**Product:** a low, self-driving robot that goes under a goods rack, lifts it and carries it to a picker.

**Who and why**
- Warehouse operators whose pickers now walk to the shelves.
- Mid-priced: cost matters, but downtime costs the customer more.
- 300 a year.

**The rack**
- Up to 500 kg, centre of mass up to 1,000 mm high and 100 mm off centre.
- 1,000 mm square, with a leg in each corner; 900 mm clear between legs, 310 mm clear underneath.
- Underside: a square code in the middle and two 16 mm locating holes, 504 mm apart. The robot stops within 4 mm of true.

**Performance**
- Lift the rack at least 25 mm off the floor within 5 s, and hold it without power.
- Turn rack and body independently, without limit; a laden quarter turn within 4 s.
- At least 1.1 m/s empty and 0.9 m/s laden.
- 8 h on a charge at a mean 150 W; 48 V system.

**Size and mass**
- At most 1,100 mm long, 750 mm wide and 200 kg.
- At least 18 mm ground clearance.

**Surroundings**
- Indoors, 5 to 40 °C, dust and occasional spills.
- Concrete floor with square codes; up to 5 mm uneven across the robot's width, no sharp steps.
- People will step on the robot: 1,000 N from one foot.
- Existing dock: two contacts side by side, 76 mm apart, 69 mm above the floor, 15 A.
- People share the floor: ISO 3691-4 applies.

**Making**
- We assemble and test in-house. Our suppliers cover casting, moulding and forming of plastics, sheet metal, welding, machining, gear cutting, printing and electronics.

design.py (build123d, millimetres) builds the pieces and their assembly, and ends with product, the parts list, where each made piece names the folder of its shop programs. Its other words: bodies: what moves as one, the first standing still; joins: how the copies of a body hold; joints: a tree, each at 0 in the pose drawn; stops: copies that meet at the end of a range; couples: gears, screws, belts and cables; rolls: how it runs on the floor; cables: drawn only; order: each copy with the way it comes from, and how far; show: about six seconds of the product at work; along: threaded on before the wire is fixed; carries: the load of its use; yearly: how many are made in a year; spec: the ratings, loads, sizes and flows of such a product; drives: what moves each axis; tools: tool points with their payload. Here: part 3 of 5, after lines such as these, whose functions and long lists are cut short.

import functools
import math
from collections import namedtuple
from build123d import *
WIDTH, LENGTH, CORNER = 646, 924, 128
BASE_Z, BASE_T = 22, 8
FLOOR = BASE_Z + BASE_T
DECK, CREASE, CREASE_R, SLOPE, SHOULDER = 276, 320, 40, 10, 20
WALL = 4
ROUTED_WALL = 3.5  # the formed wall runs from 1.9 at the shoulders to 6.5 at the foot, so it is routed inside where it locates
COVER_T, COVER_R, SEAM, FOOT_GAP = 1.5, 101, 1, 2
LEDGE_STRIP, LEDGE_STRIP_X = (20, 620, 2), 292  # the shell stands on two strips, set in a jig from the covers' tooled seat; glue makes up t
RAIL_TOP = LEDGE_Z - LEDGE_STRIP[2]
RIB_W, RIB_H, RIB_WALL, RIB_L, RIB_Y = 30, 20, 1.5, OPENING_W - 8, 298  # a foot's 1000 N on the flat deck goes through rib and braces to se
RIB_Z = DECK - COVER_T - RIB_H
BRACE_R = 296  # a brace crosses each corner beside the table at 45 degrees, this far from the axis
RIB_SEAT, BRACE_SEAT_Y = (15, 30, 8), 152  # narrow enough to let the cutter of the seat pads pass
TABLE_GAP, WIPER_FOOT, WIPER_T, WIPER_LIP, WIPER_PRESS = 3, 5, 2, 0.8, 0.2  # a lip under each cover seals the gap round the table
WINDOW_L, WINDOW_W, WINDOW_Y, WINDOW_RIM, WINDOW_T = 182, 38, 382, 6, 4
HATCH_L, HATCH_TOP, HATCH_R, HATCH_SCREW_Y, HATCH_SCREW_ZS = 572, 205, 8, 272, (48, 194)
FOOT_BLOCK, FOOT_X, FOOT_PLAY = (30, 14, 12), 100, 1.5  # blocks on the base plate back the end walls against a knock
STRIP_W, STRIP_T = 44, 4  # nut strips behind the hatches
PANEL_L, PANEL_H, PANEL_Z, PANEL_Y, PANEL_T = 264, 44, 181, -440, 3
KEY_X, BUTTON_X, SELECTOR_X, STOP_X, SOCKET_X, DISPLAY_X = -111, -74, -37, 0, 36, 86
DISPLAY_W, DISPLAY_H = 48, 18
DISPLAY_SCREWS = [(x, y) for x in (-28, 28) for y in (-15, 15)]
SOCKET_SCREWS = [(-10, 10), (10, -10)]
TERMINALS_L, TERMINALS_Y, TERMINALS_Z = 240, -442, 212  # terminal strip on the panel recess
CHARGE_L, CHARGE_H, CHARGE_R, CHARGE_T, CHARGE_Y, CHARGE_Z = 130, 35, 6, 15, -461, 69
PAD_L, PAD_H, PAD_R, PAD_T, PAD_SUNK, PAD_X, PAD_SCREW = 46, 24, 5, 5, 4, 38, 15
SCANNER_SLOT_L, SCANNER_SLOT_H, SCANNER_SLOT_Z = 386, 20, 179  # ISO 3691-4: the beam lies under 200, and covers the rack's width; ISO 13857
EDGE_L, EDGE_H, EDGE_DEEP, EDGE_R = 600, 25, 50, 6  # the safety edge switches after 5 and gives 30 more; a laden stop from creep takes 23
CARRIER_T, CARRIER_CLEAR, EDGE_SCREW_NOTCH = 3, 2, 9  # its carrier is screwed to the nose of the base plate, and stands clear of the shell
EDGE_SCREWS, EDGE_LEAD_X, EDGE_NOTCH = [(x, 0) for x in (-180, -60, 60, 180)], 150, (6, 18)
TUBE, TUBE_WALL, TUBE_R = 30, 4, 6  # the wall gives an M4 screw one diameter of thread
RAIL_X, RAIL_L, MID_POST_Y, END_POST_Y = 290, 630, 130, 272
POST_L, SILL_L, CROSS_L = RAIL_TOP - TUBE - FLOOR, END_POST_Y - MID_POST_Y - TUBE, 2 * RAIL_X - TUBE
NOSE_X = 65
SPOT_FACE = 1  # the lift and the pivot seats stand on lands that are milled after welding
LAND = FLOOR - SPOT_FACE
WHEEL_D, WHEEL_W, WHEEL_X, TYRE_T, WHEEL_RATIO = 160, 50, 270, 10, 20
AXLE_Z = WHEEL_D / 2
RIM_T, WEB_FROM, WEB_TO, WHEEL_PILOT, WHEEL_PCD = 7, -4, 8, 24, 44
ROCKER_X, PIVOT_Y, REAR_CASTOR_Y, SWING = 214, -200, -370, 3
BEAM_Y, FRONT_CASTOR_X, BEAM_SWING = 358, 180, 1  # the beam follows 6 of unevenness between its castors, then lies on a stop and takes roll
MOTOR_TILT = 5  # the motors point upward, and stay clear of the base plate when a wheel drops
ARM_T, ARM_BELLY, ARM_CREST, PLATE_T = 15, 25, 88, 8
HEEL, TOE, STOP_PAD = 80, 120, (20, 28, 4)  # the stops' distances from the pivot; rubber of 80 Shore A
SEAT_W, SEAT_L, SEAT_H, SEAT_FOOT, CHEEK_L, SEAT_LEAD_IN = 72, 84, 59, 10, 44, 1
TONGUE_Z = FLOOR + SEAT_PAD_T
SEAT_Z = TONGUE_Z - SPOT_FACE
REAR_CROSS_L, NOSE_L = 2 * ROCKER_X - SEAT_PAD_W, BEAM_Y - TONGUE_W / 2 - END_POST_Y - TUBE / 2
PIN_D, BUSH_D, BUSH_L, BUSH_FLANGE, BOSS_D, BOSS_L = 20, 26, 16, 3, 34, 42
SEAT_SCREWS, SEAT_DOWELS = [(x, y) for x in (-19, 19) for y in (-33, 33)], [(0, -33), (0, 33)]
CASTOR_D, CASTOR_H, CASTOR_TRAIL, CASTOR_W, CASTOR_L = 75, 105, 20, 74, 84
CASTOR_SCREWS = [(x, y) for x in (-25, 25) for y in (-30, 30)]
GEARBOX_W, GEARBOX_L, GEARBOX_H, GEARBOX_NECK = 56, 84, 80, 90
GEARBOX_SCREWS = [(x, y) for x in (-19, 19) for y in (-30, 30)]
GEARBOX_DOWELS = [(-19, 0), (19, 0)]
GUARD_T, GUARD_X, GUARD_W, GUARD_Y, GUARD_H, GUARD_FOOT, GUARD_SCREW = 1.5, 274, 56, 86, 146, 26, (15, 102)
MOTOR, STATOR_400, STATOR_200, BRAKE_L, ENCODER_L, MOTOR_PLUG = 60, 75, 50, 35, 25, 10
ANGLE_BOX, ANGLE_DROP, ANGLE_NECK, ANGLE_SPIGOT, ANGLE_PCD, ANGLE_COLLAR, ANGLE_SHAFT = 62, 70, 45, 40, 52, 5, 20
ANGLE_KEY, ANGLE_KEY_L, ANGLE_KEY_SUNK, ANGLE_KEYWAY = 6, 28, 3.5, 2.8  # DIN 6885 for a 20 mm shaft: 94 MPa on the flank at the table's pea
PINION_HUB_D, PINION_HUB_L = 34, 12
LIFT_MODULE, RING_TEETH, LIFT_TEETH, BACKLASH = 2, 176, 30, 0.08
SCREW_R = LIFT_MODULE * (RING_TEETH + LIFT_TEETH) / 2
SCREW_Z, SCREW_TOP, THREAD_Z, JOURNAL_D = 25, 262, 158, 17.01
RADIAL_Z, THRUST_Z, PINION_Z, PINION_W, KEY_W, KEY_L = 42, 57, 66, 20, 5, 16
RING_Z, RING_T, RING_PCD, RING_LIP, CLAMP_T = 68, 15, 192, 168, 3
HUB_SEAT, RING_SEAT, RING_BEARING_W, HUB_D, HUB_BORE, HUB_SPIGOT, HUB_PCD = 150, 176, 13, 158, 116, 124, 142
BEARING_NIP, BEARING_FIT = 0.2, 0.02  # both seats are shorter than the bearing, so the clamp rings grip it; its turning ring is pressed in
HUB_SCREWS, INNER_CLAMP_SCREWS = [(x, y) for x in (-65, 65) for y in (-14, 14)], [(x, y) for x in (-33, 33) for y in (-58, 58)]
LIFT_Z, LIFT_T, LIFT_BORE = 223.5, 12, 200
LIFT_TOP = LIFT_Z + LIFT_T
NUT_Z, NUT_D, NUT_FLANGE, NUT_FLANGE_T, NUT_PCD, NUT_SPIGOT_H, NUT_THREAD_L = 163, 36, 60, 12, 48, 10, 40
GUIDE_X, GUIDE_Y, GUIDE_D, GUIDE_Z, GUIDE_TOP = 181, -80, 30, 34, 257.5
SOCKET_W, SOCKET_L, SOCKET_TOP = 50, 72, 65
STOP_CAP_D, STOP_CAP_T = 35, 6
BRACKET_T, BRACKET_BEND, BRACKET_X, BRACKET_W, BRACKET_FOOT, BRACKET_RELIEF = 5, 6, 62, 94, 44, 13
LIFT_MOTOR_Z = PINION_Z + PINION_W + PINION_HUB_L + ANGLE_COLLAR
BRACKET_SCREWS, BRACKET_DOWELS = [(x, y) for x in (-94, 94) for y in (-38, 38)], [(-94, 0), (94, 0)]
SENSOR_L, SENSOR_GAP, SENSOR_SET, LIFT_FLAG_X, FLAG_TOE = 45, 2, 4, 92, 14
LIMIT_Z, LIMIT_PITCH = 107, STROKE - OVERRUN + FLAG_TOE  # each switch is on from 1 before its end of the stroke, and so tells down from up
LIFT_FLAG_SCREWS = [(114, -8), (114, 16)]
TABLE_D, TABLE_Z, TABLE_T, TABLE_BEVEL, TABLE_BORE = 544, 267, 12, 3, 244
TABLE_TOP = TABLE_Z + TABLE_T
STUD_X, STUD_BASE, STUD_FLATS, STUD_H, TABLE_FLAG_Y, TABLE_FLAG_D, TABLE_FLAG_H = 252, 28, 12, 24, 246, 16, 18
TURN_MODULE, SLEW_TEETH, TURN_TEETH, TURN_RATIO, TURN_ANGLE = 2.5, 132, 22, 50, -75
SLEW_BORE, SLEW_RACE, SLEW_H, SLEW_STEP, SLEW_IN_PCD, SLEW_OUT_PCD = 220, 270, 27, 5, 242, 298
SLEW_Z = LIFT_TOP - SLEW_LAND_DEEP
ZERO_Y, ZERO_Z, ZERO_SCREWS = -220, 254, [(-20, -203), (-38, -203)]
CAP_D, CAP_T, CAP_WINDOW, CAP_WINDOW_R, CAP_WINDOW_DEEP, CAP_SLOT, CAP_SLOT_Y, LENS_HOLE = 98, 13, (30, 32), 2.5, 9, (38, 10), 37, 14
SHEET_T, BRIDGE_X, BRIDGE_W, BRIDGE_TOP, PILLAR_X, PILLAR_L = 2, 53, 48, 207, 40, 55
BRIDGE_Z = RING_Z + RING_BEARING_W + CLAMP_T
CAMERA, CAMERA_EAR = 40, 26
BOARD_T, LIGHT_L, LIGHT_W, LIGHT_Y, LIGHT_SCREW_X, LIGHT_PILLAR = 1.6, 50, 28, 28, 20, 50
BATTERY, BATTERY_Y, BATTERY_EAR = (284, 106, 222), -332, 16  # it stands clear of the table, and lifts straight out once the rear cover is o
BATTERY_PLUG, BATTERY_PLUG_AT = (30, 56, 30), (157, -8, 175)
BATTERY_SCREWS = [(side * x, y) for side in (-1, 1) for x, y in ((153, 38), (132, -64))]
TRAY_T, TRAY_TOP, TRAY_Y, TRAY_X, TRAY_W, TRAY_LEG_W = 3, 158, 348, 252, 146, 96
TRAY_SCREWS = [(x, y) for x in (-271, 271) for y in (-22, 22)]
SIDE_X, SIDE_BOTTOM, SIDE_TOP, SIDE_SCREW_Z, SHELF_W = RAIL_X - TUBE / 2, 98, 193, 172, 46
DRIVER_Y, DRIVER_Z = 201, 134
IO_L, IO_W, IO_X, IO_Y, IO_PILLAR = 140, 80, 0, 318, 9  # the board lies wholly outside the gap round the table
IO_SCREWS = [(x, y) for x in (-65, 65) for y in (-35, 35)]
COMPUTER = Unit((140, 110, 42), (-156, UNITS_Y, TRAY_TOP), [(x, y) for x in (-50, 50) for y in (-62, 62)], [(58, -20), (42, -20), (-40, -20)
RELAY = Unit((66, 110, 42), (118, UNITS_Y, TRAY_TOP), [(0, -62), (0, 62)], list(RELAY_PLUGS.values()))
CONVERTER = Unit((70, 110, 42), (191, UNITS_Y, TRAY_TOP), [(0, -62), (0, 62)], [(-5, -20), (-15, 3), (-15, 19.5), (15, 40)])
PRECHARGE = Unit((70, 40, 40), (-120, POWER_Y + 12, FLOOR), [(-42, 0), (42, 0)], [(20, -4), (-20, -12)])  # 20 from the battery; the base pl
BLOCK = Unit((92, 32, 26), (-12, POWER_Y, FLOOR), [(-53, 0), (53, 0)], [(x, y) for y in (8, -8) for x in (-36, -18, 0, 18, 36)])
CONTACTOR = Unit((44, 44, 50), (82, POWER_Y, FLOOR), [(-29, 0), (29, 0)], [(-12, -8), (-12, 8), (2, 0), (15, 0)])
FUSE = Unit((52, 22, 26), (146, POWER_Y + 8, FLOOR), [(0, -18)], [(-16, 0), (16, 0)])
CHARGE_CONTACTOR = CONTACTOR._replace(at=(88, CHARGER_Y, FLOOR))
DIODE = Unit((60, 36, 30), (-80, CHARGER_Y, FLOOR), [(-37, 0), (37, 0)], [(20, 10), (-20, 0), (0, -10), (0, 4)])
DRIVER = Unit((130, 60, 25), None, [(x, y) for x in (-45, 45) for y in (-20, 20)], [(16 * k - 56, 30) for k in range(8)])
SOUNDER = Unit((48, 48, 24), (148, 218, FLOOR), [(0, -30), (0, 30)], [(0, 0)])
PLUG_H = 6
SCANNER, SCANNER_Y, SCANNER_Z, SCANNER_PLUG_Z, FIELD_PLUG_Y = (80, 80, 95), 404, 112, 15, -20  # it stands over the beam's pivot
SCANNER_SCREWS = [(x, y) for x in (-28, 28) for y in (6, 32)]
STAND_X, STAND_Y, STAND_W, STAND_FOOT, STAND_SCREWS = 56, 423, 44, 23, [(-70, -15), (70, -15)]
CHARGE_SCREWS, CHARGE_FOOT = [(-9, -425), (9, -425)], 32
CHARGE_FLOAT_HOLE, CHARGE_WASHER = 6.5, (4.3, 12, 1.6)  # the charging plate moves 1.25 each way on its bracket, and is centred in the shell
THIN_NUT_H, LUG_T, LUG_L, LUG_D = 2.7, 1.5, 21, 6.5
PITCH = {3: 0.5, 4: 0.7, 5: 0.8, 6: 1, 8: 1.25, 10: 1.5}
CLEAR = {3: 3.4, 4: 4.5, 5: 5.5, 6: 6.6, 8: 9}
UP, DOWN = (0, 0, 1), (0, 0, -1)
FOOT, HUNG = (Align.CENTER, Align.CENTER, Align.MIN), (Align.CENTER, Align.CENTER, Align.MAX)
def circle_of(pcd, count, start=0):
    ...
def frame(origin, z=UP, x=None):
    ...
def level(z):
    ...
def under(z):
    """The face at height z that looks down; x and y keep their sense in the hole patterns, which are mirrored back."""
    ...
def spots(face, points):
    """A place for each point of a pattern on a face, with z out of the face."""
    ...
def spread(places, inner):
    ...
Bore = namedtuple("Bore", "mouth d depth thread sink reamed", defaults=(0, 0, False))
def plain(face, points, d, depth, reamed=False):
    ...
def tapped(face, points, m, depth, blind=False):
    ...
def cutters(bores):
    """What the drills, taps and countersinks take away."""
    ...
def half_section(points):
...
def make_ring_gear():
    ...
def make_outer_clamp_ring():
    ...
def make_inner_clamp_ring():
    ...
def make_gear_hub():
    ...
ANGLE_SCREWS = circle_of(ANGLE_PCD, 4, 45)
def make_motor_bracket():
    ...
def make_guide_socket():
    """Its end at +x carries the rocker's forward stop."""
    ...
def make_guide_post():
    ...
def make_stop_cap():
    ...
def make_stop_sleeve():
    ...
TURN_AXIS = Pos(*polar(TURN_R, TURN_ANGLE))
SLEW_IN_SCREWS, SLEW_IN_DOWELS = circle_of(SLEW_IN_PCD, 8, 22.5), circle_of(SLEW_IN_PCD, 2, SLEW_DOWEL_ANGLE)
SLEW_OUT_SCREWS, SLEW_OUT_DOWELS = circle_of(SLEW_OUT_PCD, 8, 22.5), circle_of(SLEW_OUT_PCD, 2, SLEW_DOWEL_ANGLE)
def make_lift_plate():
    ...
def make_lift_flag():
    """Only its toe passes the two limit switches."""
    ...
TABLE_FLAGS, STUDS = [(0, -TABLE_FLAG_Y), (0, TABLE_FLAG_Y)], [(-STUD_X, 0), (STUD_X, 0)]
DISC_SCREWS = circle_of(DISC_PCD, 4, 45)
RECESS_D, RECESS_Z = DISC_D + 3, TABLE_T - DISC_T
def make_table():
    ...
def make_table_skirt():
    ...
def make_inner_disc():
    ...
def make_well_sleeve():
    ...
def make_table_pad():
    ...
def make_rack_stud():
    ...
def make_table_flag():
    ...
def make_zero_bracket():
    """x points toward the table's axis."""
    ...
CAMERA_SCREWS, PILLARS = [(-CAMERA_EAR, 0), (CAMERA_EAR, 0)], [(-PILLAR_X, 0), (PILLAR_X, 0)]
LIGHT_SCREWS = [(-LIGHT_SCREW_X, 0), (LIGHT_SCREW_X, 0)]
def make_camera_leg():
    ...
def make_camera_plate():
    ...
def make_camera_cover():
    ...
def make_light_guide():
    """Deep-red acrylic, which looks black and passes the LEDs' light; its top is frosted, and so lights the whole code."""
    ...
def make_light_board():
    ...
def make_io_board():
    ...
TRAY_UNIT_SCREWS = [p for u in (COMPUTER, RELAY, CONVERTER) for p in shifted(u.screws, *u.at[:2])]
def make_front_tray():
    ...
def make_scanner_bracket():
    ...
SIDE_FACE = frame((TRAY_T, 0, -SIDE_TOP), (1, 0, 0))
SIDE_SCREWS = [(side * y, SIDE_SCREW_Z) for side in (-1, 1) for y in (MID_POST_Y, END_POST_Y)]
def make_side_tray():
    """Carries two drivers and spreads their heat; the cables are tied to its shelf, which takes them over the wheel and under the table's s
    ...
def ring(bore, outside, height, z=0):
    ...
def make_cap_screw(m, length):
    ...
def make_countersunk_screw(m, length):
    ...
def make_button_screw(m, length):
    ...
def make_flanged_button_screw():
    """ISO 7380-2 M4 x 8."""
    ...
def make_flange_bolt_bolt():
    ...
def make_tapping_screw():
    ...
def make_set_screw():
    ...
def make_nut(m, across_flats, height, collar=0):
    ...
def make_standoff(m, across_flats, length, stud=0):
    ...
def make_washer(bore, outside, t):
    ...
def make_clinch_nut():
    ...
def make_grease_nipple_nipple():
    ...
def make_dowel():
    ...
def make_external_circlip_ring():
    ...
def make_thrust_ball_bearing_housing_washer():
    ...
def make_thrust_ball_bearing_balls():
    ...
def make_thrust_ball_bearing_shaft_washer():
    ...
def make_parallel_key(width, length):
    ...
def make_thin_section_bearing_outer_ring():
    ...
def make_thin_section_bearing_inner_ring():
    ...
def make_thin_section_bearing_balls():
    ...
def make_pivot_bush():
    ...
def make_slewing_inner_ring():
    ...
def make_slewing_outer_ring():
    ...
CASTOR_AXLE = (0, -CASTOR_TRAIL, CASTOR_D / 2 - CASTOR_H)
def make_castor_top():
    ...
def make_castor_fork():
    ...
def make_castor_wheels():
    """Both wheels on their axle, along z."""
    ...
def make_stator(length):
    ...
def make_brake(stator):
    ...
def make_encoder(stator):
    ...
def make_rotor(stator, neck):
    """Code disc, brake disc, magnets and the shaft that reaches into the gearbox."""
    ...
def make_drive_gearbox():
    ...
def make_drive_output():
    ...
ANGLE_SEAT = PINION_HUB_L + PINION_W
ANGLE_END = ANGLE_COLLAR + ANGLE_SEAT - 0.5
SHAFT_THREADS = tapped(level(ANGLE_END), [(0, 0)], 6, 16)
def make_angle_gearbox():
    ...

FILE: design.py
def make_angle_output():
    with BuildPart() as shaft:
        add(round_piece(stepped((ANGLE_SHAFT - 0.02, ANGLE_END, ANGLE_COLLAR), (25, ANGLE_COLLAR, -10.1), (40, -10.1, -29.9), (20, -29.9, -ANGLE_DROP - 14)), bores=SHAFT_THREADS))
        add(frame((ANGLE_SHAFT / 2 - ANGLE_KEY_SUNK, 0, ANGLE_COLLAR + ANGLE_SEAT / 2), (1, 0, 0), UP) * make_parallel_key(ANGLE_KEY, ANGLE_KEY_L))
    return shaft.part


def make_unit(unit, ears=False, fins=0):
    """A cased unit, with plugs in its sockets; it is screwed down by ears, or from below."""
    length, width, height = unit.size
    with BuildPart() as box:
        with BuildSketch():
            RectangleRounded(length, width, 4)
        extrude(amount=height)
        if ears:
            with BuildSketch():
                for x, y in unit.screws:
                    SlotCenterPoint((x / 2, y / 2), (x, y), 10)
            extrude(amount=4)
        if fins:
            with Locations((0, 0, height)):
                with GridLocations(8, 0, fins, 1):
                    Box(4, width - 16, 6, mode=Mode.SUBTRACT)
        for x, y in unit.sockets:
            with Locations(frame((x, y, height / 2), (0, 1, 0)) if y == width / 2 else Pos(x, y, height)):
                Box(12, 11, 2 * PLUG_H)
        add(cutters(plain(level(4), unit.screws, CLEAR[4], 4) if ears else unit_threads(unit)), mode=Mode.SUBTRACT)
    return box.part


def unit_threads(unit):
    return tapped(under(0), unit.screws, 4, 9)


def make_battery():
    with BuildPart() as pack:
        Box(*BATTERY, align=FOOT)
        fillet(pack.edges().filter_by(Axis.Z), 5)
        with BuildSketch():
            for x, y in BATTERY_SCREWS:
                with Locations((x - math.copysign(10, x), y) if y > 0 else (x, y + 10)):
                    SlotCenterToCenter(20, BATTERY_EAR, rotation=0 if y > 0 else 90)
        extrude(amount=4)
        with Locations(BATTERY_PLUG_AT):
            Box(*BATTERY_PLUG, align=FOOT)  # power and data in one keyed plug, at the top, where a hand draws it
        with Locations((0, 0, BATTERY[2])):
            with GridLocations(180, 0, 2, 1):
                Box(30, 80, 30, mode=Mode.SUBTRACT)  # grips
        add(cutters(plain(level(4), BATTERY_SCREWS, CLEAR[6], 4)), mode=Mode.SUBTRACT)
    return pack.part


SCANNER_THREADS = tapped(under(0), SCANNER_SCREWS, 5, 9)


def make_scanner():
    length, width, height = SCANNER
    body = 2 * (SCANNER_SLOT_Z - SCANNER_Z) - height + 12
    with BuildPart() as scanner:
        with BuildSketch():
            RectangleRounded(length, width, 8)
        extrude(amount=body)
        with Locations((0, 0, body)):
            Cone(length / 2 - 8, length / 2 - 1, height - body, align=FOOT)  # the window
        with Locations((0, 0, SCANNER_PLUG_Z)):
            Box(length + 2 * PLUG_H, 12, 12)
        with Locations((length / 2, FIELD_PLUG_Y, SCANNER_PLUG_Z)):
            Box(2 * PLUG_H, 12, 12)  # the inputs that choose the field
        add(cutters(SCANNER_THREADS), mode=Mode.SUBTRACT)
    return scanner.part


CARRIER_FACE = CARRIER_CLEAR + CARRIER_T


def make_edge_carrier():
    """It follows the nose of the base plate, and part of both corners."""
    with BuildPart() as carrier:
        with BuildSketch():
            plan(CORNER + CARRIER_FACE)
            plan(CORNER, Mode.SUBTRACT)
            Rectangle(EDGE_L, LENGTH, align=(Align.CENTER, Align.MIN), mode=Mode.INTERSECT)
        extrude(amount=EDGE_H)
        with BuildSketch(Plane.XY.offset(BASE_T)):
            plan(CORNER + CARRIER_CLEAR)
        extrude(amount=EDGE_H, mode=Mode.SUBTRACT)
        add(cutters(plain(NOSE * level(CARRIER_FACE), EDGE_SCREWS, CLEAR[4], CARRIER_FACE)), mode=Mode.SUBTRACT)
    return carrier.part


def make_safety_edge():
    """The cushion, as deep ahead of the corners as ahead of the nose."""
    with BuildPart() as edge:
        with BuildSketch():
            with Locations((0, EDGE_DEEP)):
                plan(CORNER)
        extrude(amount=EDGE_H)
        fillet(edge.edges().filter_by(Plane.XY), EDGE_R)
        with BuildSketch():
            Rectangle(EDGE_L, LENGTH, align=(Align.CENTER, Align.MIN))
            plan(CORNER + CARRIER_FACE, Mode.SUBTRACT)
        extrude(amount=EDGE_H, mode=Mode.INTERSECT)
        with Locations(*spots(NOSE, EDGE_SCREWS)):
            Box(EDGE_SCREW_NOTCH, EDGE_SCREW_NOTCH, 2 * EDGE_DEEP, align=FOOT, mode=Mode.SUBTRACT)
    return edge.part


def make_table_wiper():
    """Half a turn, on +y; z = 0 is the cover's underside. The lip is drawn as it lies against the table."""
    tip, root = TABLE_D / 2 - WIPER_PRESS, TABLE_D / 2 + TABLE_GAP
    with BuildPart() as wiper:
        revolve(half_section([(root + WIPER_FOOT, 0), (root, 0), (tip, COVER_T - 0.5), (tip, COVER_T - 0.5 - WIPER_LIP), (root, -WIPER_T), (root + WIPER_FOOT, -WIPER_T)]), Axis.Z, 180)
    return wiper.part


def make_camera():
    with BuildPart() as camera:
        Box(CAMERA, CAMERA, CAMERA, align=FOOT)
        fillet(camera.edges().filter_by(Axis.Z), 3)
        Box(2 * CAMERA_EAR + 11, 14, 3, align=FOOT)
        Cylinder(11, CAMERA + 9, align=FOOT)
        Cylinder(LENS_HOLE / 2 - 0.4, PILLAR_L + CAP_T - CAP_WINDOW_DEEP, align=FOOT)
        add(cutters(plain(level(3), CAMERA_SCREWS, CLEAR[4], 3)), mode=Mode.SUBTRACT)
    return camera.part


def make_proximity_switch():
    """z = 0 is the sensing face."""
    return round_piece([(5.3, 0), (6, -0.7), (6, 0.7 - SENSOR_L), (5.3, -SENSOR_L)])


def make_cable_lug():
    with BuildPart() as lug:
        with BuildSketch():
            Circle(5.5)
            Rectangle(LUG_D - 1, LUG_L / 2, align=(Align.CENTER, Align.MAX))
            Circle(2.65, mode=Mode.SUBTRACT)
        extrude(amount=LUG_T)
        with Locations(frame((0, -LUG_L, LUG_D / 2 - 0.5), (0, 1, 0))):
            Cylinder(LUG_D / 2, 12, align=FOOT)
            Cylinder(LUG_D / 2 - 1, 10, align=FOOT, mode=Mode.SUBTRACT)
    return lug.part


def make_aerial():
    with BuildPart() as aerial:
        Box(100, 18, 4, align=HUNG)
    return aerial.part


# Panel controls for 22 mm holes: z = 0 is the panel's face.
def make_bezel(height):
    return round_piece([(13.5, height), (14.75, height - 1.2), (14.75, 0), (11, 0), (11, -16)], [(9.6, height), (9.6, -8), (0, -8), (0, -16)])


def make_contact_block():
    """With its ring nut."""
    with BuildPart() as block:
        add(ring(22, 29, 13.2, -16.2))
        with Locations((0, 0, -16.2)):
            Box(29.5, 29.5, 6, align=HUNG)
        with Locations((0, 0, -22.2)):
            Box(20, 38, 24.8, align=HUNG)
    return block.part


def make_stop_head():
    with BuildPart() as head:
        with Locations((0, 0, 14)):
            Cylinder(20, 18, align=FOOT)
        fillet(head.edges().group_by(Axis.Z)[-1], 6)
        fillet(head.edges().group_by(Axis.Z)[0], 1.5)
        with Locations((0, 0, -3)):
            Cylinder(9.5, 18, align=FOOT)
    return head.part


def make_button_cap():
    return round_piece([(8.5, 8), (9.5, 7), (9.5, -4)])


def make_key_barrel():
    with BuildPart() as barrel:
        add(round_piece([(7, 19), (8, 18), (8, 16), (9.5, 16), (9.5, -7.9)]))
        with Locations((0, 0, 19)):
            Box(2, 9, 16, mode=Mode.SUBTRACT)
    return barrel.part


def make_selector_knob():
    with BuildPart() as knob:
        add(round_piece([(12, 12), (13, 11), (13, 8.1), (9.5, 8.1), (9.5, -7.9)]))
        with BuildSketch(Plane.XY.offset(12)):
            SlotOverall(27, 8, rotation=125)
        extrude(amount=11, taper=5)
    return knob.part


def make_service_socket():
    with BuildPart() as socket:
        with BuildSketch():
            RectangleRounded(27, 27, 2.5)
        extrude(amount=2)
        Cylinder(10, 28, align=HUNG)
        Cylinder(8, 16, mode=Mode.SUBTRACT)
        add(cutters(plain(level(2), SOCKET_SCREWS, 3.2, 2)), mode=Mode.SUBTRACT)
    return socket.part


def make_socket_cap():
    return round_piece([(9, 6), (10, 5), (10, 2), (8, 2), (8, -3)])


DISPLAY_THREADS = tapped(level(-PANEL_T), DISPLAY_SCREWS, 3, 9)


def make_display_case():
    with BuildPart() as case:
        with Locations((0, 0, -PANEL_T)):
            Box(64, 38, 16, align=HUNG)
        add(cutters(DISPLAY_THREADS), mode=Mode.SUBTRACT)
    return case.part


def make_display_digits():
    with BuildPart() as digits:
        Box(DISPLAY_W, DISPLAY_H, PANEL_T, align=HUNG)
        with BuildSketch():
            with GridLocations(DISPLAY_W / 4, 0, 4, 1):
                RectangleRounded(9, 15, 1.5)
                with Locations((0, -3.3), (0, 3.3)):
                    Rectangle(5, 4.6, mode=Mode.SUBTRACT)
        extrude(amount=0.6)
    return digits.part


def make_terminal_strip():
    with BuildPart() as strip:
        Box(TERMINALS_L, 16, 14, align=FOOT)
        with Locations((0, 0, 14)):
            with GridLocations(8, 0, 24, 1):
                Hole(2.5, 3)
        points = [(x, 0) for x, _ in TERMINALS_SCREWS]
        add(cutters(plain(level(14), points, 7, 11) + plain(level(14), points, 3.2, 14)), mode=Mode.SUBTRACT)
    return strip.part


# ================================================================ where everything stands
PIVOTS = [frame((s * ROCKER_X, PIVOT_Y, AXLE_Z), (-s, 0, 0)) for s in SIDES] + [frame((0, BEAM_Y, AXLE_Z), (0, -1, 0))]
CASTOR_TOPS = [Pos(x, y, CASTOR_H) for x, y in CASTORS]
AXLES = [Pos(s * ROCKER_X, 0, AXLE_Z) * Rot(MOTOR_TILT, 0, 0) for s in SIDES]
GEARBOXES = [axle * frame((0, 0, 0), (s, 0, 0)) for axle, s in zip(AXLES, SIDES)]
GEARBOX_TOPS = spread(AXLES, [level(GEARBOX_H / 2)])
DRIVE_MOTORS = spread(AXLES, [frame((0, GEARBOX_NECK, 0), (0, 1, 0), (-1, 0, 0))])
WHEELS = spread(GEARBOXES, [level(WHEEL_X - ROCKER_X)])
RING = level(RING_Z) * Rot(0, 0, 180 / RING_TEETH)
LIFT_GEARBOX = frame((0, SCREW_R, LIFT_MOTOR_Z), DOWN)
LIFT_SHAFT = LIFT_GEARBOX * Rot(0, 0, -90)
LIFT_MOTOR = frame((ANGLE_NECK, SCREW_R, LIFT_MOTOR_Z + ANGLE_DROP), (1, 0, 0), DOWN)  # its plugs face forward, clear of the table's skirt
TURN_GEARBOX = TURN_AXIS * level(LIFT_Z) * Rot(0, 0, 180)
TURN_SHAFT = TURN_AXIS * level(LIFT_Z) * Rot(0, 0, TURN_ANGLE)
TURN_MOTOR = TURN_AXIS * frame((-ANGLE_NECK, 0, LIFT_Z - ANGLE_DROP), (-1, 0, 0), (0, -1, 0))
LIMIT_X = LIFT_FLAG_X - SHEET_T / 2 - SENSOR_GAP
SWITCHES = [frame((LIMIT_X, 0, LIMIT_Z + z), (1, 0, 0)) for z in (0, LIMIT_PITCH)] + [frame((0, TABLE_FLAG_D / 2 + SENSOR_GAP - TABLE_FLAG_Y, ZERO_Z), (0, -1, 0))]
SWITCH_REACH = [LIMIT_X - BRIDGE_X - SHEET_T / 2] * 2 + [ZERO_Y - SHEET_T / 2 - SWITCHES[2].position.Y]
LIGHTS = [Pos(0, LIGHT_Y, BRIDGE_TOP + LIGHT_PILLAR), Pos(0, LIGHT_Y, BRIDGE_TOP - SHEET_T - LIGHT_PILLAR) * Rot(0, 180, 0)]
SIDE_TRAYS = [Pos(s * SIDE_X, 0, SIDE_TOP) * Rot(0, 0, 90 + 90 * s) for s in SIDES]
DRIVERS = spread(SIDE_TRAYS, spots(SIDE_FACE, [(-DRIVER_Y, DRIVER_Z), (DRIVER_Y, DRIVER_Z)]))
IO_BOARD = Pos(IO_X, IO_Y, TRAY_TOP + IO_PILLAR)
PAD_BACKS = spread(spread([CHARGE], PADS), [under(PAD_SUNK - CHARGE_T)])
TERMINALS = Pos(0, TERMINALS_Y, TERMINALS_Z)
BRACE_SHIFT = (RIB_L / 2 - RIB_Y + RIB_W / 2) / math.sqrt(2)  # along the brace, from the diagonal to its middle

PLACES = {
    # chassis
    "Base plate": [level(BASE_Z)],
    "Post": [frame((s * RAIL_X, y, FLOOR + POST_L / 2), (-s, 0, 0), (0, -s, 0)) for s in SIDES for y in (-END_POST_Y, -MID_POST_Y, MID_POST_Y, END_POST_Y)],
    "Sill": [Pos(sx * RAIL_X, sy * (MID_POST_Y + END_POST_Y) / 2, FLOOR + TUBE / 2) for sx, sy in CORNERS],
    "Top rail": [Pos(s * RAIL_X, 0, RAIL_TOP - TUBE / 2) * Rot(0, 0, 90 - 90 * s) for s in SIDES],
    "Rib seat": [Pos(s * (SIDE_X - RIB_SEAT[0] / 2), y, RIB_Z - RIB_SEAT[2] / 2) for s in SIDES for y in (-RIB_Y, -BRACE_SEAT_Y, BRACE_SEAT_Y, RIB_Y)],
    "Cross tube": [Pos(0, END_POST_Y, FLOOR + TUBE / 2) * Rot(0, 0, 90)],
    "Rear cross tube": [Pos(0, PIVOT_Y, FLOOR + TUBE / 2) * Rot(0, 0, 90)],
    "Nose tube": [Pos(s * NOSE_X, END_POST_Y + (TUBE + NOSE_L) / 2, FLOOR + TUBE / 2) for s in SIDES],
    "Seat pad": spread(SEATS, [level(-SEAT_LAND_T)]),
    "Guide socket": [Pos(s * GUIDE_X, GUIDE_Y, FLOOR) * Rot(0, 0, 90 - 90 * s) for s in SIDES],
    # rockers, beam and wheels
    "Pivot seat": SEATS,
    "Seat screw": spread(SEATS, spots(level(SEAT_FOOT), SEAT_SCREWS)),
    "Seat dowel": spread(SEATS, spots(level(-8), SEAT_DOWELS)),
    "Stop pad": [Pos(s * ROCKER_X, PIVOT_Y + y, z) for s in SIDES for y, z in ((-HEEL, TONGUE_Z), (TOE, SOCKET_TOP))] + spots(SEATS[2] * level(SPOT_FACE), [(0, HEEL), (0, -HEEL)]),
    "Pivot boss": PIVOTS,
    "Pivot bush": spread(PIVOTS, [level(BOSS_L / 2), under(-BOSS_L / 2)]),
    "Pivot pin": PIVOTS,
    "Pivot circlip": spread(PIVOTS, [level(CLIP_Z + 0.05)]),
    "Pivot set screw": spread(SEATS, [Pos(SET_SCREW_X, 0, AXLE_Z - SEAT_Z + PIN_R + SET_SCREW_L)]),
    "Rocker arm": [frame((s * ROCKER_X, PIVOT_Y, AXLE_Z), (1, 0, 0)) for s in SIDES],
    "Castor beam": [frame((0, BEAM_Y, AXLE_Z), (0, -1, 0))],
    "Gearbox plate": GEARBOX_TOPS,
    "Castor plate": CASTOR_TOPS,
    "Castor top": CASTOR_TOPS,
    "Castor fork": CASTOR_TOPS,
    "Castor wheels": spread(CASTOR_TOPS, [frame(CASTOR_AXLE, (1, 0, 0))]),
    "Castor screw": spread(CASTOR_TOPS, spots(level(PLATE_T), CASTOR_SCREWS)),
    "Drive gearbox": GEARBOXES,
    "Drive output": GEARBOXES,
    "Drive stator": DRIVE_MOTORS,
    "Drive rotor": DRIVE_MOTORS,
    "Drive brake": DRIVE_MOTORS,
    "Drive encoder": DRIVE_MOTORS,
    "Gearbox dowel": spread(GEARBOX_TOPS, spots(level(-8), GEARBOX_DOWELS)),
    "Gearbox screw": spread(GEARBOX_TOPS, spots(level(PLATE_T), GEARBOX_SCREWS)),
    "Wheel hub": WHEELS,
    "Tyre": WHEELS,
    "Wheel screw": spread(WHEELS, spots(level(WEB_TO), WHEEL_SCREWS)),
    "Wheel guard": [Pos(s * GUARD_X, 0, FLOOR) * Rot(0, 0, 90 * s) for s in SIDES],
    "Guard screw": spots(level(FLOOR + GUARD_T), GUARD_SCREWS),
    # lift
    "Screw housing": spread(SCREW_AXES, [level(LAND)]),
    "Housing screw": spread(SCREW_AXES, spots(under(BASE_Z), HOUSING_SCREWS)),
    "Radial bearing outer ring": spread(SCREW_AXES, [level(RADIAL_Z)]),
    "Radial bearing inner ring": spread(SCREW_AXES, [level(RADIAL_Z)]),
    "Thrust bearing housing washer": spread(SCREW_AXES, [level(THRUST_Z)]),
    "Thrust bearing balls": spread(SCREW_AXES, [level(THRUST_Z)]),
    "Thrust bearing shaft washer": spread(SCREW_AXES, [level(THRUST_Z)]),
    "Lift screw": spread(SCREW_AXES, [level(SCREW_Z)]),
    "Screw key": spread(SCREW_AXES, [frame((KEY_FLOOR, 0, SCREW_Z + KEY_Z), (1, 0, 0), UP)]),
    "Screw pinion": spread(SCREW_AXES, [level(PINION_Z)]),
    "Screw washer": spread(SCREW_AXES, [under(RADIAL_Z)]),
    "Screw lock nut": spread(SCREW_AXES, [under(RADIAL_Z - 2)]),
    "Lift nut": spread(SCREW_AXES, [level(NUT_Z)]),
    "Grease nipple": spread(SCREW_AXES, [level(NUT_Z) * NIPPLE]),
    "Gear hub": [level(LAND)],
    "Hub screw": spots(under(BASE_Z), circle_of(HUB_PCD, 6, 30)),
    "Ring bearing outer ring": [RING],
    "Ring bearing balls": [RING],
    "Ring bearing inner ring": [RING],
    "Ring gear": [RING * level(BEARING_NIP)],
    "Outer clamp ring": [RING * level(-CLAMP_T)],
    "Clamp screw": spots(RING * under(-CLAMP_T), RING_SCREWS),
    "Inner clamp ring": [level(BRIDGE_Z - CLAMP_T)],
    "Inner clamp screw": spots(level(BRIDGE_Z), INNER_CLAMP_SCREWS),
    "Motor bracket": [Pos(0, SCREW_R, FLOOR)],
    "Bracket dowel": spots(Pos(0, SCREW_R, BASE_Z), BRACKET_DOWELS),
    "Bracket screw": spots(Pos(0, SCREW_R, FLOOR + BRACKET_T), BRACKET_SCREWS),
    "Lift gearbox": [LIFT_GEARBOX],
    "Lift output": [LIFT_SHAFT],
    "Lift stator": [LIFT_MOTOR],
    "Lift rotor": [LIFT_MOTOR],
    "Lift brake": [LIFT_MOTOR],
    "Lift encoder": [LIFT_MOTOR],
    "Lift gearbox screw": spots(LIFT_GEARBOX * level(BRACKET_T), ANGLE_SCREWS),
    "Lift motor pinion": [LIFT_SHAFT * level(ANGLE_COLLAR + PINION_HUB_L)],
    "Pinion washer": spread([LIFT_SHAFT, TURN_SHAFT], [level(ANGLE_COLLAR + ANGLE_SEAT)]),
    "Pinion screw": spread([LIFT_SHAFT, TURN_SHAFT], [level(ANGLE_COLLAR + ANGLE_SEAT + 1.5)]),
    "Guide post": spread(GUIDE_AXES, [level(GUIDE_Z)]),
    "Guide foot screw": spread(GUIDE_AXES, [under(BASE_Z)]),
    "Stop sleeve": spread(GUIDE_AXES, [level(SOCKET_TOP)]),
    "Guide bush": spread(GUIDE_AXES, [level(NUT_Z)]),
    "Stop cap": spread(GUIDE_AXES, [level(GUIDE_TOP)]),
    "Stop screw": spread(GUIDE_AXES, [level(GUIDE_TOP + STOP_CAP_T)]),
    "Lift plate": [level(LIFT_Z)],
    "Nut screw": spread(SCREW_AXES, spots(level(LIFT_TOP), NUT_SCREWS)) + spread(GUIDE_AXES, spots(level(LIFT_TOP), BUSH_SCREWS)),
    "Lift flag": [level(LIFT_Z)],
    "Lift flag screw": spots(under(LIFT_Z - SHEET_T), LIFT_FLAG_SCREWS),
    "Proximity switch": SWITCHES,
    "Switch nut": [p * n for p, reach in zip(SWITCHES, SWITCH_REACH) for n in (level(-reach), under(-reach - SHEET_T))],
    # turntable
    "Slewing inner ring": [level(SLEW_Z)],
    "Slewing outer ring": [level(SLEW_Z)],
    "Slewing dowel": spots(level(SLEW_Z - 8), SLEW_IN_DOWELS) + spots(level(TABLE_Z - 8), SLEW_OUT_DOWELS),

    "Slewing screw": spots(level(SLEW_Z + SLEW_H - 8.5), SLEW_IN_SCREWS),
    "Turn gearbox": [TURN_GEARBOX],
    "Turn output": [TURN_SHAFT],
    "Turn stator": [TURN_MOTOR],
    "Turn rotor": [TURN_MOTOR],
    "Turn brake": [TURN_MOTOR],
    "Turn encoder": [TURN_MOTOR],
    "Turn gearbox screw": spots(TURN_GEARBOX * level(LIFT_T), ANGLE_SCREWS),
    "Turn pinion": [TURN_SHAFT * level(ANGLE_COLLAR + PINION_HUB_L)],
    "Zero bracket": [Pos(0, ZERO_Y, LIFT_TOP) * Rot(0, 0, 90)],
    "Zero bracket screw": spots(level(LIFT_TOP + SHEET_T), ZERO_SCREWS),
    "Table": [level(TABLE_Z)],
    "Table skirt": [level(TABLE_Z)],
    "Table screw": spots(level(TABLE_Z + RECESS_Z), SLEW_OUT_SCREWS),
    "Inner disc": [level(TABLE_Z + RECESS_Z)],
    "Well sleeve": [level(TABLE_Z + RECESS_Z)],
    "Disc screw": spots(level(TABLE_TOP), DISC_SCREWS),
    "Table pad": [level(TABLE_TOP) * Rot(0, 0, a) for a in (0, 90, 180, 270)],
    "Rack stud": spots(level(TABLE_TOP), STUDS),
    "Table flag": spots(level(TABLE_Z), TABLE_FLAGS),
    "Table flag screw": spots(level(TABLE_TOP), TABLE_FLAGS),
    # cameras
    "Camera leg": [level(BRIDGE_Z) * Rot(0, 0, a) for a in (0, 180)],
    "Camera plate": [level(BRIDGE_TOP - SHEET_T)],
    "Bridge screw": spots(level(BRIDGE_Z + SHEET_T), HUB_SCREWS),
    "Camera": [level(BRIDGE_TOP), under(BRIDGE_TOP - SHEET_T)],
    "Camera screw": spots(level(BRIDGE_TOP + 3), CAMERA_SCREWS),
    "Camera nut": spots(under(BRIDGE_TOP - SHEET_T - 3), CAMERA_SCREWS),
    "Camera cover": [level(BRIDGE_TOP + PILLAR_L)],
    "Light guide": [Pos(0, CAP_SLOT_Y, BRIDGE_TOP + PILLAR_L)],
    "Cover pillar": spots(level(BRIDGE_TOP), PILLARS),
    "Pillar screw": spots(under(BRIDGE_TOP - 2 * SHEET_T), PILLARS),
    "Upper light pillar": spots(LIGHTS[0] * under(0), LIGHT_SCREWS),
    "Lower light pillar": spots(LIGHTS[1] * under(0), LIGHT_SCREWS),
    "Light board": LIGHTS,
    "Light board screw": spread(LIGHTS, spots(level(BOARD_T), LIGHT_SCREWS)),
    # electrics
    "Battery": [Pos(0, BATTERY_Y, FLOOR)],
    "Battery screw": spots(Pos(0, BATTERY_Y, FLOOR + 4), BATTERY_SCREWS),
    "Distribution block": [Pos(*BLOCK.at)],
    "Fuse": [Pos(*FUSE.at)],
    "Contactor": [Pos(*CONTACTOR.at)],
    "Precharge module": [Pos(*PRECHARGE.at)],
    "Charge contactor": [Pos(*CHARGE_CONTACTOR.at)],
    "Charge diode": [Pos(*DIODE.at)],
    "Sounder": [Pos(*SOUNDER.at)],
    "Floor unit screw": spots(level(FLOOR + 4), UNIT_SCREWS),
    "Side tray": SIDE_TRAYS,
    "Side tray screw": spread(SIDE_TRAYS, spots(SIDE_FACE, SIDE_SCREWS)),
    "Servo driver": DRIVERS,
    "Driver screw": spread(DRIVERS, spots(under(-TRAY_T), DRIVER.screws)),
    "Front tray": [Pos(0, TRAY_Y, FLOOR)],
    "Front tray screw": spots(Pos(0, TRAY_Y, FLOOR + TRAY_T), TRAY_SCREWS),
    "Computer": [Pos(*COMPUTER.at)],
    "Safety relay": [Pos(*RELAY.at)],
    "Converter": [Pos(*CONVERTER.at)],
    "Tray nut": spots(under(TRAY_TOP - TRAY_T), TRAY_UNIT_SCREWS),
    "Tray unit screw": spots(level(TRAY_TOP + 4), TRAY_UNIT_SCREWS),
    "Board standoff": spots(IO_BOARD * level(-IO_PILLAR - TRAY_T), IO_SCREWS),
    "IO board": [IO_BOARD],
    "IO board screw": spots(IO_BOARD * level(BOARD_T), IO_SCREWS),
    "Scanner bracket": [Pos(0, STAND_Y, FLOOR)],
    "Scanner bracket screw": spots(Pos(0, STAND_Y, FLOOR + TRAY_T), STAND_SCREWS),
    "Scanner": [Pos(0, SCANNER_Y, SCANNER_Z)],
    "Scanner screw": spots(under(SCANNER_Z - TRAY_T), shifted(SCANNER_SCREWS, 0, SCANNER_Y)),
    "Safety edge": [level(BASE_Z)],
    "Edge carrier": [level(BASE_Z)],
    "Edge screw": spots(level(BASE_Z) * NOSE * level(CARRIER_FACE), EDGE_SCREWS),
    "Charging bracket": [Pos(0, CHARGE_Y + CHARGE_T, FLOOR) * Rot(0, 0, 90)],
    "Charging bracket screw": spots(level(FLOOR + BRACKET_T), CHARGE_SCREWS),
    "Charging plate": [CHARGE],
    "Charging plate washer": spots(CHARGE * under(-CHARGE_T - BRACKET_T), CHARGE_BACK_SCREWS),
    "Charging plate screw": spots(CHARGE * under(-CHARGE_T - BRACKET_T - CHARGE_WASHER[2]), CHARGE_BACK_SCREWS),
    "Charging pad": spread([CHARGE], PADS),
    "Pad screw": spread(spread([CHARGE], PADS), spots(level(PAD_T), PAD_SCREWS)),
    "Terminal screw": spread(spread([CHARGE], PADS), [level(PAD_T)]),
    "Terminal thin nut": PAD_BACKS,
    "Cable lug": spread(PAD_BACKS, [level(THIN_NUT_H)]),
    "Terminal nut": spread(PAD_BACKS, [level(THIN_NUT_H + LUG_T)]),
    # shell, covers, lamps and panel
    "Shell": [Pos()],
    "Ledge strip": [Rot(0, 0, 90 - 90 * s) * Pos(LEDGE_STRIP_X, 0, RAIL_TOP) for s in SIDES],
    "Foot block": spots(level(FLOOR), FOOT_SCREWS),
    "Foot screw": spots(level(FLOOR + FOOT_BLOCK[2]), FOOT_SCREWS),
    "Rear cover": [level(DECK) * Rot(0, 0, -90)],
    "Front cover": [level(DECK) * Rot(0, 0, 90)],
    "Cover rib": [Pos(0, s * RIB_Y, RIB_Z + RIB_H / 2) for s in SIDES],
    "Cover brace": [Rot(0, 0, math.degrees(math.atan2(-sx, sy))) * Pos(BRACE_SHIFT * sx * sy, BRACE_R, RIB_Z + RIB_H / 2) for sx, sy in CORNERS],
    "Table wiper": [level(DECK - COVER_T) * Rot(0, 0, 90 - 90 * s) for s in SIDES],
    "Cover screw": spots(level(DECK), SEAM_SCREWS) + CORNER_SCREWS,
    "Nut plate": [p * Rot(0, 0, -45 * sx * sy) * level(-COVER_T - WALL - STRIP_T) for p, (sx, sy) in zip(CORNER_SCREWS, CORNERS)],
    "Radio window": [on_slope(0, WINDOW_Y)],
    "Aerial": [on_slope(0, WINDOW_Y, WINDOW_T)],
    "Side hatch": [on_side(s, ROUTED_WALL) for s in SIDES],
    "Hatch screw": spread([on_side(s, ROUTED_WALL - WALL) for s in SIDES], spots(Pos(), HATCH_SCREWS)),
    "Nut strip": [on_side(s, ROUTED_WALL + STRIP_T) * Pos(end * HATCH_SCREW_Y, sum(HATCH_SCREW_ZS) / 2 - FLOOR) * Rot(0, 0, 90 - 90 * end) for s in SIDES for end in SIDES],
    "Lamp housing": LAMPS,
    "Lamp lens": LAMPS,
    "LED strip": LAMPS,
    "Panel recess": [PANEL],
    "Key switch bezel": [PANEL * Pos(KEY_X, 0)],
    "Key switch barrel": [PANEL * Pos(KEY_X, 0)],
    "Key switch contacts": [PANEL * Pos(KEY_X, 0)],
    "Reset button bezel": [PANEL * Pos(BUTTON_X, 0)],
    "Reset button cap": [PANEL * Pos(BUTTON_X, 0)],
    "Reset button contacts": [PANEL * Pos(BUTTON_X, 0)],
    "Selector bezel": [PANEL * Pos(SELECTOR_X, 0)],
    "Selector knob": [PANEL * Pos(SELECTOR_X, 0)],
    "Selector contacts": [PANEL * Pos(SELECTOR_X, 0)],
    "Stop button bezel": [PANEL * Pos(STOP_X, 0)],
    "Stop button head": [PANEL * Pos(STOP_X, 0)],
    "Stop button contacts": [PANEL * Pos(STOP_X, 0)],
    "Service socket": [PANEL * Pos(SOCKET_X, 0)],
    "Service socket cap": [PANEL * Pos(SOCKET_X, 0)],
    "Panel screw": spots(PANEL * Pos(SOCKET_X, 0, 2), SOCKET_SCREWS) + spots(TERMINALS * level(3), [(x, 0) for x, _ in TERMINALS_SCREWS]),
    "Display case": [PANEL * Pos(DISPLAY_X, 0)],
    "Display digits": [PANEL * Pos(DISPLAY_X, 0)],
    "Display screw": spots(PANEL * Pos(DISPLAY_X, 0), DISPLAY_SCREWS),
    "Terminal strip": [TERMINALS],
}


def copies(name, piece):
    return [place * piece for place in PLACES[name]]


if __name__ == "__main__":
    assembly = Compound(children=[
        *copies("Base plate", make_base_plate()),  # Base plate
        *copies("Post", make_post()),  # Post
        *copies("Sill", make_sill()),  # Sill
        *copies("Top rail", make_top_rail()),  # Top rail
        *copies("Rib seat", make_rib_seat()),  # Rib seat
        *copies("Cross tube", make_cross_tube()),  # Cross tube
        *copies("Rear cross tube", make_rear_cross_tube()),  # Rear cross tube
        *copies("Nose tube", make_nose_tube()),  # Nose tube
        *copies("Seat pad", make_seat_pad()),  # Seat pad
        *copies("Guide socket", make_guide_socket()),  # Guide socket
        *copies("Pivot seat", make_pivot_seat()),  # Pivot seat
        *copies("Seat screw", make_cap_screw(8, 20)),  # Seat screw
        *copies("Seat dowel", make_dowel()),  # Seat dowel
        *copies("Stop pad", make_stop_pad()),  # Stop pad
        *copies("Pivot boss", make_pivot_boss()),  # Pivot boss
        *copies("Pivot bush", make_pivot_bush()),  # Pivot bush
        *copies("Pivot pin", make_pivot_pin()),  # Pivot pin
        *copies("Pivot circlip", make_external_circlip_ring()),  # Pivot circlip
        *copies("Pivot set screw", make_set_screw()),  # Pivot set screw
        *copies("Rocker arm", make_rocker_arm()),  # Rocker arm
        *copies("Castor beam", make_castor_beam()),  # Castor beam
        *copies("Gearbox plate", make_gearbox_plate()),  # Gearbox plate
        *copies("Castor plate", make_castor_plate()),  # Castor plate
        *copies("Castor top", make_castor_top()),  # Castor top
        *copies("Castor fork", make_castor_fork()),  # Castor fork
        *copies("Castor wheels", make_castor_wheels()),  # Castor wheels
        *copies("Castor screw", make_cap_screw(8, 16)),  # Castor screw
        *copies("Drive gearbox", make_drive_gearbox()),  # Drive gearbox
        *copies("Drive output", make_drive_output()),  # Drive output
        *copies("Drive stator", make_stator(STATOR_400)),  # Drive stator
        *copies("Drive rotor", make_rotor(STATOR_400, GEARBOX_NECK)),  # Drive rotor
        *copies("Drive brake", make_brake(STATOR_400)),  # Drive brake
        *copies("Drive encoder", make_encoder(STATOR_400)),  # Drive encoder
        *copies("Gearbox dowel", make_dowel()),  # Gearbox dowel
        *copies("Gearbox screw", make_cap_screw(6, 20)),  # Gearbox screw
        *copies("Wheel hub", make_wheel_hub()),  # Wheel hub
        *copies("Tyre", make_tyre()),  # Tyre
        *copies("Wheel screw", make_cap_screw(8, 25)),  # Wheel screw
        *copies("Wheel guard", make_wheel_guard()),  # Wheel guard
        *copies("Guard screw", make_cap_screw(5, 8)),  # Guard screw
        *copies("Screw housing", make_screw_housing()),  # Screw housing
        *copies("Housing screw", make_countersunk_screw(5, 16)),  # Housing screw
        *copies("Radial bearing outer ring", ring(22.9, 35, 10)),  # Radial bearing outer ring
        *copies("Radial bearing inner ring", ring(17, 22.8, 10)),  # Radial bearing inner ring
        *copies("Thrust bearing housing washer", make_thrust_ball_bearing_housing_washer()),  # Thrust bearing housing washer
        *copies("Thrust bearing balls", make_thrust_ball_bearing_balls()),  # Thrust bearing balls
        *copies("Thrust bearing shaft washer", make_thrust_ball_bearing_shaft_washer()),  # Thrust bearing shaft washer
        *copies("Lift screw", make_lift_screw()),  # Lift screw
        *copies("Screw key", make_parallel_key(KEY_W, KEY_L)),  # Screw key
        *copies("Screw pinion", make_screw_pinion()),  # Screw pinion
        *copies("Screw washer", make_washer(10.5, 20, 2)),  # Screw washer
        *copies("Screw lock nut", make_nut(10, 16, 8.4, 3)),  # Screw lock nut
        *copies("Lift nut", make_lift_nut()),  # Lift nut
        *copies("Grease nipple", make_grease_nipple_nipple()),  # Grease nipple
        *copies("Gear hub", make_gear_hub()),  # Gear hub
        *copies("Hub screw", make_countersunk_screw(6, 20)),  # Hub screw
        *copies("Ring bearing outer ring", make_thin_section_bearing_outer_ring()),  # Ring bearing outer ring
        *copies("Ring bearing balls", make_thin_section_bearing_balls()),  # Ring bearing balls
        *copies("Ring bearing inner ring", make_thin_section_bearing_inner_ring()),  # Ring bearing inner ring
        *copies("Ring gear", make_ring_gear()),  # Ring gear
        *copies("Outer clamp ring", make_outer_clamp_ring()),  # Outer clamp ring
        *copies("Clamp screw", make_cap_screw(5, 12)),  # Clamp screw
        *copies("Inner clamp ring", make_inner_clamp_ring()),  # Inner clamp ring
        *copies("Inner clamp screw", make_cap_screw(5, 12)),  # Inner clamp screw
        *copies("Motor bracket", make_motor_bracket()),  # Motor bracket
        *copies("Bracket dowel", make_dowel()),  # Bracket dowel
        *copies("Bracket screw", make_cap_screw(5, 12)),  # Bracket screw
        *copies("Lift gearbox", make_angle_gearbox()),  # Lift gearbox
        *copies("Lift output", make_angle_output()),  # Lift output
        *copies("Lift stator", make_stator(STATOR_400)),  # Lift stator
        *copies("Lift rotor", make_rotor(STATOR_400, ANGLE_NECK)),  # Lift rotor
        *copies("Lift brake", make_brake(STATOR_400)),  # Lift brake
        *copies("Lift encoder", make_encoder(STATOR_400)),  # Lift encoder
        *copies("Lift gearbox screw", make_cap_screw(5, 14)),  # Lift gearbox screw
        *copies("Lift motor pinion", make_lift_motor_pinion()),  # Lift motor pinion
        *copies("Pinion washer", make_washer(6.4, 25, 1.5)),  # Pinion washer
        *copies("Pinion screw", make_button_screw(6, 12)),  # Pinion screw
        *copies("Guide post", make_guide_post()),  # Guide post
        *copies("Guide foot screw", make_countersunk_screw(8, 30)),  # Guide foot screw
        *copies("Stop sleeve", make_stop_sleeve()),  # Stop sleeve
        *copies("Guide bush", make_guide_bush()),  # Guide bush
        *copies("Stop cap", make_stop_cap()),  # Stop cap
        *copies("Stop screw", make_countersunk_screw(8, 20)),  # Stop screw
        *copies("Lift plate", make_lift_plate()),  # Lift plate
        *copies("Nut screw", make_flange_bolt_bolt()),  # Nut screw
        *copies("Lift flag", make_lift_flag()),  # Lift flag
        *copies("Lift flag screw", make_cap_screw(5, 10)),  # Lift flag screw
        *copies("Proximity switch", make_proximity_switch()),  # Proximity switch
        *copies("Switch nut", make_nut(12, 18, 6)),  # Switch nut
        *copies("Slewing inner ring", make_slewing_inner_ring()),  # Slewing inner ring
        *copies("Slewing outer ring", make_slewing_outer_ring()),  # Slewing outer ring
        *copies("Slewing dowel", make_dowel()),  # Slewing dowel
        *copies("Slewing screw", make_cap_screw(8, 30)),  # Slewing screw
        *copies("Turn gearbox", make_angle_gearbox()),  # Turn gearbox
        *copies("Turn output", make_angle_output()),  # Turn output
        *copies("Turn stator", make_stator(STATOR_200)),  # Turn stator
        *copies("Turn rotor", make_rotor(STATOR_200, ANGLE_NECK)),  # Turn rotor
        *copies("Turn brake", make_brake(STATOR_200)),  # Turn brake
        *copies("Turn encoder", make_encoder(STATOR_200)),  # Turn encoder
        *copies("Turn gearbox screw", make_countersunk_screw(5, 20)),  # Turn gearbox screw
        *copies("Turn pinion", make_turn_pinion()),  # Turn pinion
        *copies("Zero bracket", make_zero_bracket()),  # Zero bracket
        *copies("Zero bracket screw", make_cap_screw(5, 14)),  # Zero bracket screw
        *copies("Table", make_table()),  # Table
        *copies("Table skirt", make_table_skirt()),  # Table skirt
        *copies("Table screw", make_countersunk_screw(8, 25)),  # Table screw
        *copies("Inner disc", make_inner_disc()),  # Inner disc
        *copies("Well sleeve", make_well_sleeve()),  # Well sleeve
        *copies("Disc screw", make_countersunk_screw(3, 10)),  # Disc screw
        *copies("Table pad", make_table_pad()),  # Table pad
        *copies("Rack stud", make_rack_stud()),  # Rack stud
        *copies("Table flag", make_table_flag()),  # Table flag
        *copies("Table flag screw", make_countersunk_screw(5, 25)),  # Table flag screw
        *copies("Camera leg", make_camera_leg()),  # Camera leg
        *copies("Camera plate", make_camera_plate()),  # Camera plate
        *copies("Bridge screw", make_cap_screw(5, 16)),  # Bridge screw
        *copies("Camera", make_camera()),  # Camera
        *copies("Camera screw", make_cap_screw(4, 12)),  # Camera screw
        *copies("Camera nut", make_nut(4, 7, 3.2)),  # Camera nut
        *copies("Camera cover", make_camera_cover()),  # Camera cover
        *copies("Light guide", make_light_guide()),  # Light guide
        *copies("Cover pillar", make_standoff(4, 7, PILLAR_L, 8)),  # Cover pillar
        *copies("Pillar screw", make_cap_screw(4, 12)),  # Pillar screw
        *copies("Upper light pillar", make_standoff(3, 5.5, LIGHT_PILLAR, 6)),  # Upper light pillar
        *copies("Lower light pillar", make_standoff(3, 5.5, LIGHT_PILLAR)),  # Lower light pillar
        *copies("Light board", make_light_board()),  # Light board
        *copies("Light board screw", make_cap_screw(3, 6)),  # Light board screw
        *copies("Battery", make_battery()),  # Battery
        *copies("Battery screw", make_cap_screw(6, 12)),  # Battery screw
        *copies("Distribution block", make_unit(BLOCK, ears=True)),  # Distribution block
        *copies("Fuse", make_unit(FUSE, ears=True)),  # Fuse
        *copies("Contactor", make_unit(CONTACTOR, ears=True)),  # Contactor
        *copies("Precharge module", make_unit(PRECHARGE, ears=True, fins=3)),  # Precharge module
        *copies("Charge contactor", make_unit(CHARGE_CONTACTOR, ears=True)),  # Charge contactor
        *copies("Charge diode", make_unit(DIODE, ears=True)),  # Charge diode
        *copies("Sounder", make_unit(SOUNDER, ears=True)),  # Sounder
        *copies("Floor unit screw", make_cap_screw(4, 10)),  # Floor unit screw
        *copies("Side tray", make_side_tray()),  # Side tray
        *copies("Side tray screw", make_flanged_button_screw()),  # Side tray screw
        *copies("Servo driver", make_unit(DRIVER, fins=13)),  # Servo driver
        *copies("Driver screw", make_cap_screw(4, 10)),  # Driver screw
        *copies("Front tray", make_front_tray()),  # Front tray
        *copies("Front tray screw", make_cap_screw(5, 10)),  # Front tray screw
        *copies("Computer", make_unit(COMPUTER, ears=True, fins=7)),  # Computer
        *copies("Safety relay", make_unit(RELAY, ears=True)),  # Safety relay
        *copies("Converter", make_unit(CONVERTER, ears=True)),  # Converter
        *copies("Tray nut", make_clinch_nut()),  # Tray nut
        *copies("Tray unit screw", make_cap_screw(4, 10)),  # Tray unit screw
        *copies("Board standoff", ring(3, 4.2, IO_PILLAR + TRAY_T)),  # Board standoff
        *copies("IO board", make_io_board()),  # IO board
        *copies("IO board screw", make_cap_screw(3, 6)),  # IO board screw
        *copies("Scanner bracket", make_scanner_bracket()),  # Scanner bracket
        *copies("Scanner bracket screw", make_cap_screw(5, 10)),  # Scanner bracket screw
        *copies("Scanner", make_scanner()),  # Scanner
        *copies("Scanner screw", make_cap_screw(5, 10)),  # Scanner screw
        *copies("Safety edge", make_safety_edge()),  # Safety edge
        *copies("Edge carrier", make_edge_carrier()),  # Edge carrier
        *copies("Edge screw", make_cap_screw(4, 14)),  # Edge screw
        *copies("Charging bracket", make_charging_bracket()),  # Charging bracket
        *copies("Charging bracket screw", make_cap_screw(5, 12)),  # Charging bracket screw
        *copies("Charging plate", make_charging_plate()),  # Charging plate
        *copies("Charging plate washer", make_washer(*CHARGE_WASHER)),  # Charging plate washer
        *copies("Charging plate screw", make_cap_screw(4, 16)),  # Charging plate screw
        *copies("Charging pad", make_charging_pad()),  # Charging pad
        *copies("Pad screw", make_countersunk_screw(3, 12)),  # Pad screw
        *copies("Terminal screw", make_countersunk_screw(5, 25)),  # Terminal screw
        *copies("Terminal thin nut", make_nut(5, 8, THIN_NUT_H)),  # Terminal thin nut
        *copies("Cable lug", make_cable_lug()),  # Cable lug
        *copies("Terminal nut", make_nut(5, 8, 4.7)),  # Terminal nut
        *copies("Shell", make_shell()),  # Shell
        *copies("Ledge strip", make_ledge_strip()),  # Ledge strip
        *copies("Foot block", make_foot_block()),  # Foot block
        *copies("Foot screw", make_cap_screw(5, 20)),  # Foot screw
        *copies("Rear cover", make_rear_cover()),  # Rear cover
        *copies("Front cover", make_front_cover()),  # Front cover
        *copies("Cover rib", make_cover_rib()),  # Cover rib
        *copies("Cover brace", make_cover_brace()),  # Cover brace
        *copies("Table wiper", make_table_wiper()),  # Table wiper
        *copies("Cover screw", make_button_screw(4, 12)),  # Cover screw
        *copies("Nut plate", make_nut_plate()),  # Nut plate
        *copies("Radio window", make_radio_window()),  # Radio window
        *copies("Aerial", make_aerial()),  # Aerial
        *copies("Side hatch", make_side_hatch()),  # Side hatch
        *copies("Hatch screw", make_button_screw(4, 8)),  # Hatch screw
        *copies("Nut strip", make_nut_strip()),  # Nut strip
        *copies("Lamp housing", make_lamp_housing()),  # Lamp housing
        *copies("Lamp lens", make_lamp_lens()),  # Lamp lens
        *copies("LED strip", make_led_strip()),  # LED strip
        *copies("Panel recess", make_panel_recess()),  # Panel recess
        *copies("Key switch bezel", make_bezel(15)),  # Key switch bezel
        *copies("Key switch barrel", make_key_barrel()),  # Key switch barrel
        *copies("Key switch contacts", make_contact_block()),  # Key switch contacts
        *copies("Reset button bezel", make_bezel(7)),  # Reset button bezel
        *copies("Reset button cap", make_button_cap()),  # Reset button cap
        *copies("Reset button contacts", make_contact_block()),  # Reset button contacts
        *copies("Selector bezel", make_bezel(8)),  # Selector bezel
        *copies("Selector knob", make_selector_knob()),  # Selector knob
        *copies("Selector contacts", make_contact_block()),  # Selector contacts
        *copies("Stop button bezel", make_bezel(8)),  # Stop button bezel
        *copies("Stop button head", make_stop_head()),  # Stop button head
        *copies("Stop button contacts", make_contact_block()),  # Stop button contacts
        *copies("Service socket", make_service_socket()),  # Service socket
        *copies("Service socket cap", make_socket_cap()),  # Service socket cap
        *copies("Panel screw", make_tapping_screw()),  # Panel screw
        *copies("Display case", make_display_case()),  # Display case
        *copies("Display digits", make_display_digits()),  # Display digits
        *copies("Display screw", make_button_screw(3, 10)),  # Display screw
        *copies("Terminal strip", make_terminal_strip()),  # Terminal strip
    ])

# ================================================================ the product
def threads(bores, male=False, pitch=None):
    return [{"male": male, "d": b.d, "pitch": pitch or PITCH[b.d], "from": tuple(b.mouth.position), "to": tuple((b.mouth * level(-b.thread)).position)} for b in bores]


def made(folder, material, finish, **more):
    return {"folder": folder, "material": material, "finish": finish, **more}


def bought(name, material, finish, grams, bores=(), **kind):
    return {"bought": name, "material": material, "finish": finish, "grams": grams, "threads": threads(bores, **kind)}


def standoff(m, length, stud, grams):
    name = f"male-female hexagon standoff M{m} x {length} + {stud}, brass" if stud else f"hexagon standoff M{m} x {length}, brass"
    entry = bought(name, "brass", "brass", grams, tapped(under(0), [(0, 0)], m, 10 if stud else length))
    entry["threads"] += threads([Bore(level(length + stud), m, stud, stud)], male=True) if stud else []
    return entry


YELLOW, BLACK, GREY, ZINC, TABLE_BLACK, TREAD = "#f2c81c paint", "black paint", "dark grey paint", "zinc steel", "#1c1d20 paint", "#a83c28 plastic"
DRIVE_UNIT = "servo gearmotor 48 V 400 W 3000 rpm, with 0.6 N m stopping brake, sin/cos safety encoder and right-angle planetary gearbox 20:1, sealed flange output for 3 kN"
LIFT_UNIT = "servo gearmotor 48 V 400 W 3000 rpm, with brake, encoder and right-angle planetary gearbox 15:1"
TURN_UNIT = "servo gearmotor 48 V 200 W 3000 rpm, with brake, encoder and right-angle planetary gearbox 50:1"
CASTOR = "twin-wheel swivel castor, top plate 84 x 74, 75 x 20 polyurethane, 200 kg"
THRUST_BEARING = "thrust ball bearing 51103, 17 x 30 x 9"
RING_BEARING = "thin section bearing 150 x 176 x 13, four-point, 23 kN"
SLEWING_RING = "sealed four-point slewing ring bearing 220 x 335 x 32, 132 outer teeth of module 2.5, with its dowel holes 6 P7 and its pitch circle true to the race within 0.05"
SAFETY_EDGE = "safety bumper 600 x 25 x 50 on its carrier, PL d, 5 to switch and 30 of overtravel at 250 N, with 8.2 kilohm end resistor and lead"
KEY_SWITCH = "key-operated off-on switch for a 22 mm hole, tall bezel, 1 NO, 24 V 3 A"
RESET_BUTTON = "green push button for a 22 mm hole, 19 mm cap, 1 NO, 24 V 3 A"
SELECTOR = "manual-auto selector switch for a 22 mm hole, bar knob, 1 NO and 1 NC, 24 V 3 A"
STOP_BUTTON = "emergency stop switch for a 22 mm hole, flat 40 mm mushroom, latching, 2 NC, 24 V 3 A"
SERVICE_SOCKET = "flanged Ethernet panel socket with dust cap"
DISPLAY = "four-digit LED display module 24 V 1 W, serial"
BEZEL_THREADS, RING_NUT_THREADS = [Bore(level(-1), 22, 15, 15)], [Bore(level(-PANEL_T), 22, 13, 13)]

PIECES = {
    # chassis
    "Base plate": made("base_plate", "mild steel S235", BLACK),
    "Post": made("post", "mild steel S235", BLACK),
    "Sill": made("sill", "mild steel S235", BLACK),
    "Top rail": made("top_rail", "mild steel S235", BLACK),
    "Rib seat": made("rib_seat", "mild steel S235", BLACK),
    "Cross tube": made("cross_tube", "mild steel S235", BLACK),
